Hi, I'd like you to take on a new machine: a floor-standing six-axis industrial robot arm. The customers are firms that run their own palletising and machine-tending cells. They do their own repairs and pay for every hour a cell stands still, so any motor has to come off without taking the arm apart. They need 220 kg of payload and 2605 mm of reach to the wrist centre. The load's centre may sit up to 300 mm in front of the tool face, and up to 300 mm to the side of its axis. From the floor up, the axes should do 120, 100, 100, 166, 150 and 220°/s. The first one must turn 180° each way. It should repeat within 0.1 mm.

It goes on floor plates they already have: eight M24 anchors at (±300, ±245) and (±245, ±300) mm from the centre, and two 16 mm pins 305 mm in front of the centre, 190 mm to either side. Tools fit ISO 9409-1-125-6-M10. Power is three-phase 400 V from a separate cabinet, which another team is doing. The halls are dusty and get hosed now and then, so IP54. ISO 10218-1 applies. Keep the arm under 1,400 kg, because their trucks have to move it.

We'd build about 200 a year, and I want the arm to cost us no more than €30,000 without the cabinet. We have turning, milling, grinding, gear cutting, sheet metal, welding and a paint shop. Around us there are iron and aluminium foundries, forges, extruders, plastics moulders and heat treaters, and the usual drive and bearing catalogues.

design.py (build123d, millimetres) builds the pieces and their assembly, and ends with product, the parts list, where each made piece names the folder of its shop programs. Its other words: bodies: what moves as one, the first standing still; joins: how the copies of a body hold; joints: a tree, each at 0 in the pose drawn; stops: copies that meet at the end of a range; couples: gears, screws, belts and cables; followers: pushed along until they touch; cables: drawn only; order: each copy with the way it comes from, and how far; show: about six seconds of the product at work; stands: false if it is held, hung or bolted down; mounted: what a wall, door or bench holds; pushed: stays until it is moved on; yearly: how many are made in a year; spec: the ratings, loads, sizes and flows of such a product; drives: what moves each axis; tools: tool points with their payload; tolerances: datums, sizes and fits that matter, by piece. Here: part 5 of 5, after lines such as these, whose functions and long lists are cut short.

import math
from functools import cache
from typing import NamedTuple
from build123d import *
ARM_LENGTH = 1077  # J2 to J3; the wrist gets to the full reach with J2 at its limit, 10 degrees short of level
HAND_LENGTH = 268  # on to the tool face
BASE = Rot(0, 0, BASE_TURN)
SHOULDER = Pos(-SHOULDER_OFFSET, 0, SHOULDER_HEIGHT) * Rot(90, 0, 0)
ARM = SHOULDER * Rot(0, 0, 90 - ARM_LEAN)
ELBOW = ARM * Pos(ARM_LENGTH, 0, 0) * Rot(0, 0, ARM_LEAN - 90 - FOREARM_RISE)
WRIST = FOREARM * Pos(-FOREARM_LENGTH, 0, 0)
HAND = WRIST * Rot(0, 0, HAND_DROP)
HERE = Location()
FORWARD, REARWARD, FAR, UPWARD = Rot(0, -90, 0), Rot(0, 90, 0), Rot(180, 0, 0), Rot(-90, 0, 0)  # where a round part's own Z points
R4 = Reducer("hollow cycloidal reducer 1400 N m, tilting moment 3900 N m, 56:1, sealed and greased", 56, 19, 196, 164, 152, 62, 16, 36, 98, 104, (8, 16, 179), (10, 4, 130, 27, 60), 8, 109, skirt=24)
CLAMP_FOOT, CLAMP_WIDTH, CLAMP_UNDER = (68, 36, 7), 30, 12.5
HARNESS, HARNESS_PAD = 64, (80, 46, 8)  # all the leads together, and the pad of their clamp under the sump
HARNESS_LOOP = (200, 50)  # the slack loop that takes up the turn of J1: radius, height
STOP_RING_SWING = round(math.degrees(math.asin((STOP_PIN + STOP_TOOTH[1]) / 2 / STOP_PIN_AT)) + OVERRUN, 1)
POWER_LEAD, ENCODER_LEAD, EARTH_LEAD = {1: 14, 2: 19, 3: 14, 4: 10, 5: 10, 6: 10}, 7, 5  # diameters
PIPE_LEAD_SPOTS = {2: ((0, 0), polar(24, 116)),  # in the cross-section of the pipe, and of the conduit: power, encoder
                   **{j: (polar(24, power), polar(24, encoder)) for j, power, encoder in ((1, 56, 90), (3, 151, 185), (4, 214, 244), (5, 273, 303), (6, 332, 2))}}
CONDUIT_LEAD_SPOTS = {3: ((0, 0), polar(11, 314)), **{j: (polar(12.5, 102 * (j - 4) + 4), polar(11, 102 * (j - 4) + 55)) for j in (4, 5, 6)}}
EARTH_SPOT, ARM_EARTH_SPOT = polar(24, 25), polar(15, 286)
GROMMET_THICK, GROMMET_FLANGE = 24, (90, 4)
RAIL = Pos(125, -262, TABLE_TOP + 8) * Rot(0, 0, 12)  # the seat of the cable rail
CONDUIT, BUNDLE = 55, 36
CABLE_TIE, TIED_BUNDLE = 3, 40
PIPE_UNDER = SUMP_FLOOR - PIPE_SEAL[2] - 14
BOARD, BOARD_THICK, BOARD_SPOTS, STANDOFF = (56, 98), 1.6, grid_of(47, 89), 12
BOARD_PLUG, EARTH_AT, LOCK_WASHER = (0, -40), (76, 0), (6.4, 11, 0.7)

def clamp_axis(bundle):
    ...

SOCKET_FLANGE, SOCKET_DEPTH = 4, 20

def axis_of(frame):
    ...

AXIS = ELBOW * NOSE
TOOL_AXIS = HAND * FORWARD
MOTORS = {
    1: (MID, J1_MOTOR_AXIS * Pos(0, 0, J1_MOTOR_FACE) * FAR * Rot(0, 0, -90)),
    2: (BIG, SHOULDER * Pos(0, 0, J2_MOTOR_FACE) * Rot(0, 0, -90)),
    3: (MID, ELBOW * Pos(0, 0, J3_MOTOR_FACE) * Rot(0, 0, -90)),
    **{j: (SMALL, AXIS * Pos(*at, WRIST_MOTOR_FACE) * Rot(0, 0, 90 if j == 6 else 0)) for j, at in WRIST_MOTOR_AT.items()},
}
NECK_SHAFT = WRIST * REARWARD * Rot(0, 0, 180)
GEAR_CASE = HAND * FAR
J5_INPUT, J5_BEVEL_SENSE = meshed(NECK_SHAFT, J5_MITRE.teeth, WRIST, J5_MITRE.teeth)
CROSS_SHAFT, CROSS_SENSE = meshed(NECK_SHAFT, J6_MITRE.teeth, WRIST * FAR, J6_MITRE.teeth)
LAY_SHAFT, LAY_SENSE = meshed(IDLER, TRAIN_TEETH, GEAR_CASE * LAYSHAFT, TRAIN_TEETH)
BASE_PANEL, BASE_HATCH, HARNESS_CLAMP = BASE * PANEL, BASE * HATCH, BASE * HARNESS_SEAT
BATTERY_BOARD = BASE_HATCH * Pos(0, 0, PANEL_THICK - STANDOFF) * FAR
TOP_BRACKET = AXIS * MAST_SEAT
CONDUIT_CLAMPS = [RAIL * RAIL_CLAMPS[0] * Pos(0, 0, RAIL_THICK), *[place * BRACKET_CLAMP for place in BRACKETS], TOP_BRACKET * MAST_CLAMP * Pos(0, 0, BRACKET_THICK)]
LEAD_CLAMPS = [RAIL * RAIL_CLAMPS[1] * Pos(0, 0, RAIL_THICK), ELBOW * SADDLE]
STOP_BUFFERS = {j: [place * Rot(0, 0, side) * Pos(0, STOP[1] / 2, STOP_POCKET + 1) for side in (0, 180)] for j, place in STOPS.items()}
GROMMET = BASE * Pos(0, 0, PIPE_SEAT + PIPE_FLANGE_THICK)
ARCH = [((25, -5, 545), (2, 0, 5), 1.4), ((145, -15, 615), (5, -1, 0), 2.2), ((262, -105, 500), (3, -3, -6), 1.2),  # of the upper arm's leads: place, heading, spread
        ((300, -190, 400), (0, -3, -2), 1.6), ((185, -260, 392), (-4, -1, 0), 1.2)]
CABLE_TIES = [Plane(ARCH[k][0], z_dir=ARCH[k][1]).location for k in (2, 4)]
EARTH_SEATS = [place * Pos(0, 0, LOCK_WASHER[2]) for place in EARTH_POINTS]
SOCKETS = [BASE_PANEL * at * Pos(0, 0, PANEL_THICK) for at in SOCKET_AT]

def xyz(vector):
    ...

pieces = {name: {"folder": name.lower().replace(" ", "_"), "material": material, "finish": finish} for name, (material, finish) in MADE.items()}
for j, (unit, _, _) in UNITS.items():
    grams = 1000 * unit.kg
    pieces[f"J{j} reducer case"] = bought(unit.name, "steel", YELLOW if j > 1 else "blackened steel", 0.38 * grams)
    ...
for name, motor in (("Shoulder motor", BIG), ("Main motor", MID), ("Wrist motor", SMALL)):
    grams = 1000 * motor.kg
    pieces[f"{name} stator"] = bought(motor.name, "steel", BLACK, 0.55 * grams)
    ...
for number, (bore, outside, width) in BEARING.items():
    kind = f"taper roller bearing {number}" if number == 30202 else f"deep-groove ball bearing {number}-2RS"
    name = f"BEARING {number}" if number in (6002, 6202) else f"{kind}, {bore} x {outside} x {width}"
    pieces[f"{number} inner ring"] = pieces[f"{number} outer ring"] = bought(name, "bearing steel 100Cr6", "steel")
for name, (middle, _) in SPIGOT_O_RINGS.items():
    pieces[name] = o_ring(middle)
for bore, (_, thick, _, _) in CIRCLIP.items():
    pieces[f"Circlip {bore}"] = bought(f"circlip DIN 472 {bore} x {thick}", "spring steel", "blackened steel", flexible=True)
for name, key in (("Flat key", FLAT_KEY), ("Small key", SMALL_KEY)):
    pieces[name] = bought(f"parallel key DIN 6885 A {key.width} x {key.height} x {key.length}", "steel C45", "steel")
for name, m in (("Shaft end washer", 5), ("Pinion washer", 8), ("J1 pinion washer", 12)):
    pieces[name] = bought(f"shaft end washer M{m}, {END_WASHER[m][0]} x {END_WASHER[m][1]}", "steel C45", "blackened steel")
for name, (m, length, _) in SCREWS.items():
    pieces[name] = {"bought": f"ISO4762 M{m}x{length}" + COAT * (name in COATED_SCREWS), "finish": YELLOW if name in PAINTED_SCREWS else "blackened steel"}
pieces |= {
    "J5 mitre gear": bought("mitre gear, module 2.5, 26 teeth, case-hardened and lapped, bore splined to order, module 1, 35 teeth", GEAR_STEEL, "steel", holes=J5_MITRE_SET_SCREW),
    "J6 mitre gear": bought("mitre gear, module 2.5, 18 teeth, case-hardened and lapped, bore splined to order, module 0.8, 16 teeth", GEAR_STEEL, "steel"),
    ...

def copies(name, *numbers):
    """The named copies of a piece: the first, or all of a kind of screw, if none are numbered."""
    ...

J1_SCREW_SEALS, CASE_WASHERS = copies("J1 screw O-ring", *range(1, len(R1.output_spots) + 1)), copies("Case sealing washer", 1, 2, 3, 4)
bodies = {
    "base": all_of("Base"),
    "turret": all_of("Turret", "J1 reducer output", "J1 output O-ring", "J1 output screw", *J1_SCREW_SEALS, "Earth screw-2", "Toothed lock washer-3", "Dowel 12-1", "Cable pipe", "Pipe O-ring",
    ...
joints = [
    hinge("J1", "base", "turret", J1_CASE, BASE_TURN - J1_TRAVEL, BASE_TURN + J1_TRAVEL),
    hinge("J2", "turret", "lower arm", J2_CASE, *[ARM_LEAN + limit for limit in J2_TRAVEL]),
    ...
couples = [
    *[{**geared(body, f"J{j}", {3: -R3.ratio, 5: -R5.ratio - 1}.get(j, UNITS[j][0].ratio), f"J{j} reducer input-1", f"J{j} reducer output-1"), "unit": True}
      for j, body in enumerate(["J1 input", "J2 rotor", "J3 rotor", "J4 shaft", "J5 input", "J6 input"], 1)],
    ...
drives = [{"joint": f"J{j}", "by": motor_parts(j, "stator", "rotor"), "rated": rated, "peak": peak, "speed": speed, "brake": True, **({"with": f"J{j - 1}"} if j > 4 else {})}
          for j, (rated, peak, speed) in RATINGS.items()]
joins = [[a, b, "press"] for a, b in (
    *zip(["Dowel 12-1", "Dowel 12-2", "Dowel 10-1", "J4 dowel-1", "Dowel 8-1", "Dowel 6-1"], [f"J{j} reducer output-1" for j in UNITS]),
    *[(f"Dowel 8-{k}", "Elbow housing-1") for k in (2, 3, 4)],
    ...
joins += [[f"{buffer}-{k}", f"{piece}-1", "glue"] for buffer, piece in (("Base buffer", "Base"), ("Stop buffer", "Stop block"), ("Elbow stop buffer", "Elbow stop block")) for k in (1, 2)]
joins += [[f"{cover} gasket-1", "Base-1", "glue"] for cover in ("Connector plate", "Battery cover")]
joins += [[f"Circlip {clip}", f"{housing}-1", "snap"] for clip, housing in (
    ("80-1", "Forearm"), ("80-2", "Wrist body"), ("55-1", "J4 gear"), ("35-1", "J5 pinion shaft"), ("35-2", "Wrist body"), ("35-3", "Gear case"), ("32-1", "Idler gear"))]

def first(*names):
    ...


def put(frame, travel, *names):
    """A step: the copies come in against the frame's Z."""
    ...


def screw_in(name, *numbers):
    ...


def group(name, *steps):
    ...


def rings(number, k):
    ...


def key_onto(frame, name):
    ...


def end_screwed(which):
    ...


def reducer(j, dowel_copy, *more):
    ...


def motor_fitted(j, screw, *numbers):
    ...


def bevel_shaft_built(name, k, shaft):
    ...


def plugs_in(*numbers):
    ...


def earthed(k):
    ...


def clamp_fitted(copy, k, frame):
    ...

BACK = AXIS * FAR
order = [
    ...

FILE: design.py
    put(RAIL, 30, "Cable rail"), screw_in("Rail screw"), *clamp_fitted("Conduit clamp-1", 1, RAIL), *clamp_fitted("Lead clamp-1", 5, RAIL),

    # J2 and the lower arm
    reducer(2, "Dowel 12-2"), put(SHOULDER, 280, "@J2 reducer"), screw_in("J2 case screw"),
    *plugs_in(2, 3), *motor_fitted(2, "J2 motor screw"), screw_in("J2 input screw"),
    group("lower arm", first("Lower arm"), put(ARM * FAR, 30, "Stop block", "Elbow stop block"), screw_in("Stop screw"), screw_in("Elbow stop screw"),
          *[put(place * UPWARD, 10, f"{name}-{k}") for j, name in ((2, "Stop buffer"), (3, "Elbow stop buffer")) for k, place in enumerate(STOP_BUFFERS[j], 1)]),
    put(ARM, 80, "@lower arm"), screw_in("J2 output screw"), put(ARM, 100, "Shoulder cover"), screw_in("Shoulder cover screw"),

    # J3 and the elbow housing
    reducer(3, "Dowel 10"),
    group("elbow", first("Elbow housing"), put(ELBOW, 120, "@J3 reducer"), screw_in("J3 case screw"), *plugs_in(4, 5, 9, 10), *earthed(3),
          put(AXIS, 70, "Pilot pin"), put(AXIS, 30, "Dowel 8-2"), put(BACK, 30, *copies("Dowel 8", 3, 4)), *motor_fitted(3, "J3 motor screw"), screw_in("J3 input screw")),
    put(ELBOW * FAR, 80, "@elbow"), screw_in("J3 output screw"),
    *[step for k in (1, 2) for step in (
        group(f"bracket {k}", first(f"Conduit bracket-{k}"), *clamp_fitted(f"Conduit clamp-{k + 1}", k + 1, CONDUIT_CLAMPS[k])),
        put(ARM, 100, f"@bracket {k}"), screw_in("Bracket screw", 2 * k - 1, 2 * k))],

    # the forearm with its three shafts, then the wrist motors
    group("J4 tube", first("J4 tube"), put(BACK, 60, *rings(6010, 1)), key_onto(AXIS, "Flat key-1"), put(AXIS, 60, "J4 tube O-ring")),
    group("J5 tube", first("J5 tube"), put(BACK, 30, "Needle bearing-1"), put(AXIS, 30, "Needle bearing-2")),
    group("J4 gear", first("J4 gear"), put(BACK, 30, *rings(6907, 1)), put(BACK, 20, "Circlip 55")),
    reducer(4, "J4 dowel"),
    group("forearm", first("Forearm"), put(BACK, 50, "Root lip seal"), put(BACK, 700, "@J4 tube"), put(BACK, 50, "Circlip 80-1"), put(BACK, 50, "@J4 gear"), key_onto(AXIS, "J4 set screw"),
          put(AXIS, 100, "@J4 reducer"), screw_in("J4 case screw"),
          put(AXIS, 800, "@J5 tube"), {"put": ["Flat key-2"], "path": [xyz(axis_of(AXIS * REARWARD) * 5), xyz(axis_of(BACK) * 40)]}, put(BACK, 50, "J5 gear"), key_onto(AXIS, "Set screw"), put(AXIS, 80, "Neck lip seal"),
          put(AXIS, 900, "J6 rod"), key_onto(AXIS, "Small key"), put(BACK, 50, "J6 gear"), put(BACK, 30, "Shim ring-1"), put(BACK, 30, *rings(6002, 1)), *end_screwed("rod"),
          *plugs_in(6), put(BACK, 150, "Forearm O-ring")),
    put(AXIS, 200, "@forearm"), screw_in("Forearm screw"),
    group("motor plate", first("Motor plate"), put(AXIS, 20, "Motor plate seal")),
    put(BACK, 60, "@motor plate"), screw_in("Motor plate screw"),
    *[step for k, j in enumerate((4, 5, 6)) for step in motor_fitted(j, "Wrist motor screw", *range(4 * k + 1, 4 * k + 5))],
    put(TOP_BRACKET, 30, "Top bracket"), screw_in("Top bracket screw"), *clamp_fitted("Conduit clamp-4", 4, TOP_BRACKET), put(LEAD_CLAMPS[1], 20, "Lead clamp-2"), screw_in("Saddle screw", 1, 2),

    # the wrist
    group("J6 pinion shaft", first("J6 pinion shaft"), put(NECK_SHAFT * FAR, 60, *rings(6202, 1)), put(NECK_SHAFT, 70, *rings(6202, 2)), put(NECK_SHAFT * FAR, 50, "Bevel spacer")),
    group("neck shaft", first("J5 pinion shaft"), put(NECK_SHAFT, 200, "@J6 pinion shaft"), put(NECK_SHAFT, 100, "Circlip 35"), put(NECK_SHAFT, 100, "Coupling sleeve"),
          put(NECK_SHAFT * FAR, 100, *rings(6010, 2)), put(NECK_SHAFT, 120, "Neck spacer"), put(NECK_SHAFT, 70, *rings(6010, 3)), put(NECK_SHAFT * FAR, 50, "J5 mitre gear-1"),
          key_onto(NECK_SHAFT, "Mitre set screw-1"), put(NECK_SHAFT * FAR, 50, "J6 mitre gear-1"), *end_screwed("pinion")),
    bevel_shaft_built("cross shaft", 1, CROSS_SHAFT),
    group("wrist", first("Wrist body"), put(CROSS_SHAFT, 30, "Seal track"), put(CROSS_SHAFT, 100, "@cross shaft"), put(CROSS_SHAFT, 40, "Setting shim-1"), put(CROSS_SHAFT, 40, "Circlip 35-2"),
          put(WRIST, 120, "J6 mitre gear-2"), *end_screwed("cross mitre"),
          put(NECK_SHAFT, 250, "@neck shaft"), put(NECK_SHAFT, 100, "Circlip 80-2"), *plugs_in(11)),
    put(AXIS, 120, "@wrist"),
    *[{"put": copies("J4 output screw", *range(4 * c + 1, 4 * c + 5)), "path": [xyz(axis_of(AXIS) * 40), xyz(axis_of(AXIS * Rot(0, 0, R4.output_bolts[4] + 120 * c) * REARWARD) * 150)]} for c in range(3)],

    # the hand, which takes the J5 reducer with it on to the wrist
    group("J5 reducer", first("J5 reducer case", "J5 reducer output", "J5 reducer input"), put(WRIST * FAR, 40, "J5 carrier O-ring", "Dowel 8-1"),
          put(WRIST * FAR, 40, "J5 mitre gear-2"), key_onto(J5_INPUT, "Mitre set screw-2")),
    reducer(6, "Dowel 6-1", put(TOOL_AXIS * FAR, 40, "J6 mitre gear-4"), *end_screwed("input")),
    group("hand", first("J6 housing"), put(TOOL_AXIS, 100, "@J6 reducer"), screw_in("J6 case screw"), put(TOOL_AXIS, 30, "Tool flange"), screw_in("J6 output screw"),
          put(HAND, 100, "@J5 reducer"), screw_in("J5 case screw"), *plugs_in(12, 13), put(GEAR_CASE, 30, "Dowel 6-2"), put(GEAR_CASE, 30, "Gear case O-ring")),
    put(HAND, 220, "@hand"), screw_in("J5 output screw"), put(HAND, 20, "J5 output O-ring"), put(HAND, 30, "Wrist cover"), screw_in("Wrist cover screw"), *plugs_in(7),
    bevel_shaft_built("layshaft", 2, LAY_SHAFT),
    group("gear case", first("Gear case"), put(HAND, 30, "Wrist lip seal"), put(GEAR_CASE, 60, "Idler pin"), put(GEAR_CASE, 120, "@layshaft"), put(GEAR_CASE, 50, "Setting shim-2"),
          put(GEAR_CASE, 50, "Circlip 35-3"), put(HAND, 40, "J6 mitre gear-3"), *end_screwed("lay mitre"), *plugs_in(14, 15)),

    put(GEAR_CASE, 100, "@gear case"), put(GEAR_CASE, 50, *CASE_WASHERS), screw_in("Gear case screw"),
    put(GEAR_CASE, 40, *copies("Train gear", 1, 2)), *end_screwed("cross gear"), *end_screwed("lay gear"),
    group("idler", first("Idler gear"), put(HAND, 30, *rings(6002, 2)), put(HAND, 20, "Circlip 32")),
    put(GEAR_CASE, 40, "@idler"), *end_screwed("idler"), put(GEAR_CASE, 20, "Lid seal"), put(GEAR_CASE, 20, "Gear case lid"), screw_in("Lid screw"),
]


# ---------------------------------------------------------------- cables
def via(body, frame, at, heading, spread=1):
    """A point of a bundle's way; spread says how far its leads fan out there."""
    start = (frame * Pos(*at)).position
    return body, start, ((frame * Pos(*at) * Pos(*heading)).position - start).normalized(), spread


def through(body, clamp, bundle, way):
    return [via(body, clamp * clamp_axis(bundle), (0, 0, side * way * CLAMP_WIDTH / 2), (0, 0, way)) for side in (-1, 1)]


def laid(way, spot=(0, 0)):
    """A lead's points along a way, at its spot in the bundle's cross-section."""
    across, points = Vector(0, 0, 1), []
    for body, at, heading, spread in way:
        across = (across - heading * across.dot(heading)).normalized() if spread else across
        points.append([body, xyz(at + (across * spot[0] + heading.cross(across) * spot[1]) * spread), xyz(heading)])
    return points


def cable(d, *legs, finish="black rubber"):
    return {"d": d, "finish": finish, "through": [point for leg in legs for point in leg]}


def loop_at(angle, drop=0):
    return via("base", BASE * Rot(0, 0, angle), (HARNESS_LOOP[0], 0, HARNESS_LOOP[1] + drop), (0, -HARNESS_LOOP[0], -drop))


# From its clamp the harness runs three quarters round the cable room, and rises through the pipe: 1.5 m are free to take the half turn of J1 each way.
PIPE_WAY = [*through("base", HARNESS_CLAMP, HARNESS, -1), loop_at(-105, 35), loop_at(-180), loop_at(-255), via("base", BASE, (200, 100, HARNESS_LOOP[1]), (0, -1, 0)),
            via("base", BASE, (100, 0, HARNESS_LOOP[1]), (-1, 0, 0)), via("base", BASE, (29, 0, HARNESS_LOOP[1] + 29), (-1, 0, 1)), via("base", HERE, (0, 0, PIPE_UNDER), (0, 0, 1)),
            *[via("turret", GROMMET, (0, 0, z), (0, 0, 1)) for z in (-GROMMET_THICK, GROMMET_FLANGE[1])]]
ARCH_WAY = [*[via("turret", HERE, *point) for point in ARCH], *through("turret", LEAD_CLAMPS[0], BUNDLE, -1)]
CONDUIT_WAY = [
    *through("turret", CONDUIT_CLAMPS[0], CONDUIT, -1), via("turret", HERE, (-90, -326, 395), (-10, -3, -3)), via("turret", HERE, (-285, -350, 328), (-1, 0, 0)),
    via("lower arm", ARM, (-115, -35, 288), (7, 7, -3)), *through("lower arm", CONDUIT_CLAMPS[1], CONDUIT, 1),
    via("lower arm", ARM, (200, -12, 234), (1, 0, 0)), via("lower arm", ARM, (560, -12, 225), (1, 0, 0)), via("lower arm", ARM, (ARM_LENGTH - 160, -14, 233), (1, 0, 0)),
    *through("lower arm", CONDUIT_CLAMPS[2], CONDUIT, 1), via("lower arm", ARM, (ARM_LENGTH + 100, 42, 285), (5, 7, 5)),  # it bows out over the elbow, 1090 long, which is the slack for all of J3's travel
    via("upper arm", ELBOW, (-215, 200, 440), (-9, 4, 3)), via("upper arm", ELBOW, (-340, 295, 435), (-5, 7, -4)), via("upper arm", ELBOW, (-380, 385, 300), (1, 2, -10)),
    *through("upper arm", CONDUIT_CLAMPS[3], CONDUIT, 1)]
SADDLE_WAY = [via("upper arm", ELBOW, (-275, 470, -66), (5, 2, 0)), *through("upper arm", LEAD_CLAMPS[1], BUNDLE, 1)]
ELBOW_WAY = [via("upper arm", ELBOW, (-260, 330, -180), (3, -5, -1)), via("upper arm", ELBOW, (-60, 140, -200), (4, -1, 0))]
TO_MOTOR = {  # from the pipe or the top clamp on: the way of the power lead, and of the encoder lead
    1: ([via("turret", HERE, (210, 45, 500), (2, 1, 0), 0), via("turret", HERE, (256, 110, 530), (0, 3, 1), 0)], [via("turret", HERE, (60, 20, 590), (1, 0, 1), 0), via("turret", HERE, (206, 105, 675), (0, 1, 0), 0)]),
    2: ([via("turret", HERE, (-35, 15, 600), (-1, 1, 2), 0), via("turret", HERE, (-105, 330, 640), (0, 3, -1), 0)], [via("turret", HERE, (-25, 0, 620), (-1, 1, 3), 0), via("turret", HERE, (-130, 470, 660), (0, 4, -1), 0)]),
    3: ([via("upper arm", ELBOW, (205, 60, -130), (0, -3, 1), 0)], [via("upper arm", ELBOW, (165, 55, -230), (0, -1, 0), 0)]),
    **{j: ([via("upper arm", ELBOW, (-92, 530, side * 20 - 10), (3, 4, side), 0), via("upper arm", ELBOW, (-35, 588, side * 58), (4, 0, side), 0)],
           [via("upper arm", ELBOW, (30, 545, side * 25), (6, 0, side), 0), via("upper arm", ELBOW, (118, 545, side * 60), (4, -1, side), 0)]) for j, side in ((4, 1), (5, -1))},
    6: ([via("upper arm", ELBOW, (-70, 490, -90), (2, -1, -3), 0), via("upper arm", ELBOW, (0, 290, -185), (0, -1, 0), 0)],
        [via("upper arm", ELBOW, (-40, 515, -80), (3, 0, -2), 0), via("upper arm", ELBOW, (145, 290, -150), (0, -1, 0), 0)]),
}


def motor_lead(j, kind):
    """The power lead (0) or encoder lead (1) of a motor, from its socket in the base to its plug."""
    (motor, frame), body = MOTORS[j], "turret" if j < 3 else "upper arm"
    socket, x = (SOCKETS[2], 14 * (j - 3.5)) if kind else (SOCKETS[0], 40 * (j - 1.5)) if j < 3 else (SOCKETS[1], 20 * (j - 4.5))
    legs = [laid([via("base", socket, (x, 0, -SOCKET_DEPTH), (0, 0, -1), 0), *PIPE_WAY], PIPE_LEAD_SPOTS[j][kind])]
    if j > 2:
        legs += [laid(ARCH_WAY + CONDUIT_WAY + (SADDLE_WAY if j > 3 else ELBOW_WAY), CONDUIT_LEAD_SPOTS[j][kind])]
    legs += [laid([*TO_MOTOR[j][kind], via(body, frame * (motor.power_plug, motor.encoder_plug)[kind], (0, 0, 0), (0, 0, -1), 0)])]
    return cable((POWER_LEAD[j], ENCODER_LEAD)[kind], *legs)


def earth_end(body, k, side, way):
    """An earth lead's end, on that side of a screw's head; way is 1 where the lead starts, and -1 where it arrives."""
    return via(body, EARTH_SEATS[k], (6 * side[0], 6 * side[1], EARTH_LEAD / 2), (way * side[0], way * side[1], 0), 0)  # its ring terminal isn't drawn


# The cabinet holds the isolator with its 50 A breaker, the six servo drives, the safety board and the stop buttons, which cut the drives and drop the brakes; it is left out.
# Rails: 3 x 400 V, 35 kVA, through the drives to the two power sockets; 24 V, 8 A for the brakes, to the arm power socket; 5 V, 1.5 A for the encoders, to the encoder socket;
# 3.6 V, 0.3 mA from the battery board, which keeps the encoders' turn counts while the cabinet is off. The drives give their peak for 3 s at most.
# J1, J3: drives of 20 A, peak 46 A; brake outputs 1.3 A; leads 14, of 4 x 4 and 2 x 0.75 mm2.
# J2: drive of 57 A, peak 95 A; brake output 1.9 A; lead 19, of 4 x 10 and 2 x 1 mm2. Its motor's back-EMF is 335 V at 3000 rpm.
# J4, J5, J6: drives of 9 A, peak 18 A; brake outputs 0.9 A; leads 10, of 4 x 1.5 and 2 x 0.5 mm2.
# Each encoder: its drive's serial input; a screened lead 7, of three pairs (5 V, data, battery). It also reports the winding's thermistor, on which the drive trips.
# Earth: 6 mm2 from the power socket to the stud, from there to the base and through the pipe to the turret, and on to the elbow housing; each power lead has its own earth core.
cables = [
    cable(CONDUIT, laid(CONDUIT_WAY), finish="black plastic"),
    *[motor_lead(j, kind) for j in MOTORS for kind in (0, 1)],
    cable(4, laid([via("base", BATTERY_BOARD, (*BOARD_PLUG, BOARD_THICK + 8), (0, 0, 1), 0), via("base", BASE_HATCH, (-8, 10, -80), (-1, -2, -1), 0), via("base", BASE_PANEL, (85, -36, -85), (-3, 0, 1), 0),
                   via("base", SOCKETS[2], (-36, -10, -SOCKET_DEPTH), (0, 0, 1), 0)])),
    cable(EARTH_LEAD, laid([via("base", SOCKETS[0], (38, -10, -SOCKET_DEPTH), (0, 0, -1), 0), via("base", BASE_PANEL, (15, 44, -50), (1, 0, 0), 0), via("base", BASE_PANEL, (EARTH_AT[0], 34, -20), (0, -1, 2), 0),
                            earth_end("base", 0, (0, -1), -1)]), finish="green plastic"),
    cable(EARTH_LEAD, laid([earth_end("base", 0, (0, 1), 1), via("base", BASE_PANEL, (EARTH_AT[0], -26, -25), (0, 0, -1), 0), via("base", BASE_PANEL, (EARTH_AT[0], 0, -75), (0, 2, -1), 0),
                            via("base", BASE_PANEL, (44, 48, -80), (0, 1, 0), 0), earth_end("base", 1, (0, 1), -1)]), finish="green plastic"),
    cable(EARTH_LEAD, laid([earth_end("base", 1, (-1, 0), 1), via("base", BASE, (232, 50, 130), (0, -2, -1), 0), *PIPE_WAY, via("turret", HERE, (35, -15, 455), (1, -1, 0), 0),
                            earth_end("turret", 2, (-1, 0), -1)], EARTH_SPOT), finish="green plastic"),
    cable(EARTH_LEAD, laid([earth_end("turret", 2, (1, 0), 1), via("turret", HERE, (135, -25, 500), (1, 0, 4), 0)]), laid(ARCH_WAY + CONDUIT_WAY, ARM_EARTH_SPOT)[2:],
          laid([via("upper arm", ELBOW, (-275, 420, -150), (3, -2, -1), 0), earth_end("upper arm", 3, (-1, 0), -1)]), finish="green plastic"),
    *[cable(CABLE_TIE, laid([via("turret", tie * Rot(0, 0, angle), ((TIED_BUNDLE + CABLE_TIE) / 2, 0, 0), (0, 1, 0), 0) for angle in range(0, 361, 90)]), finish="white plastic") for tie in CABLE_TIES],
]

product = {
    "name": "Six-axis industrial robot arm",
    "yearly": 200,
    "pieces": pieces,
    "bodies": bodies,
    "joins": joins,
    "joints": joints,
    "couples": couples,
    "followers": [{"joint": "stop ring", "between": ["Stop ring-1", "Stop pin-1"], "pushed": True}],
    "stops": [{"joint": "stop ring", "at": way * STOP_RING_SWING, "between": ["Stop ring-1", f"Base buffer-{k}"]} for k, way in ((1, 1), (2, -1))],
    "drives": drives,
    "tools": [{"on": "Tool flange-1", "at": xyz((TOOL_AXIS * Pos(0, 0, HAND_LENGTH)).position), "payload_kg": 220}],
    "cables": cables,
    "tolerances": {"together": [["Elbow housing", "Motor plate"], ["J6 housing", "Gear case"]]},
    "order": order,
    "show": [
        {"move": {"J2": 82, "J3": -28, "J5": 34}, "seconds": 1.3},
        {"move": {"J2": 55, "J3": -45, "J5": 70, "J6": 90}, "seconds": 1},
        {"move": {"J1": 110, "J4": 90, "J5": 40, "J6": 200}, "seconds": 1.4},
        {"move": {"J2": 78, "J3": -40, "J4": 180, "J5": -90}, "seconds": 1.1},
        {"move": {"J1": 0, "J2": 0, "J3": 0, "J4": 0, "J5": 0, "J6": 0}, "seconds": 1.8},
    ],
    "stands": False,
    "mounted": ["Base-1"],
    "spec": {"grams": 1250000, "volts": 400, "watts": 12000, "ip": 54},
}
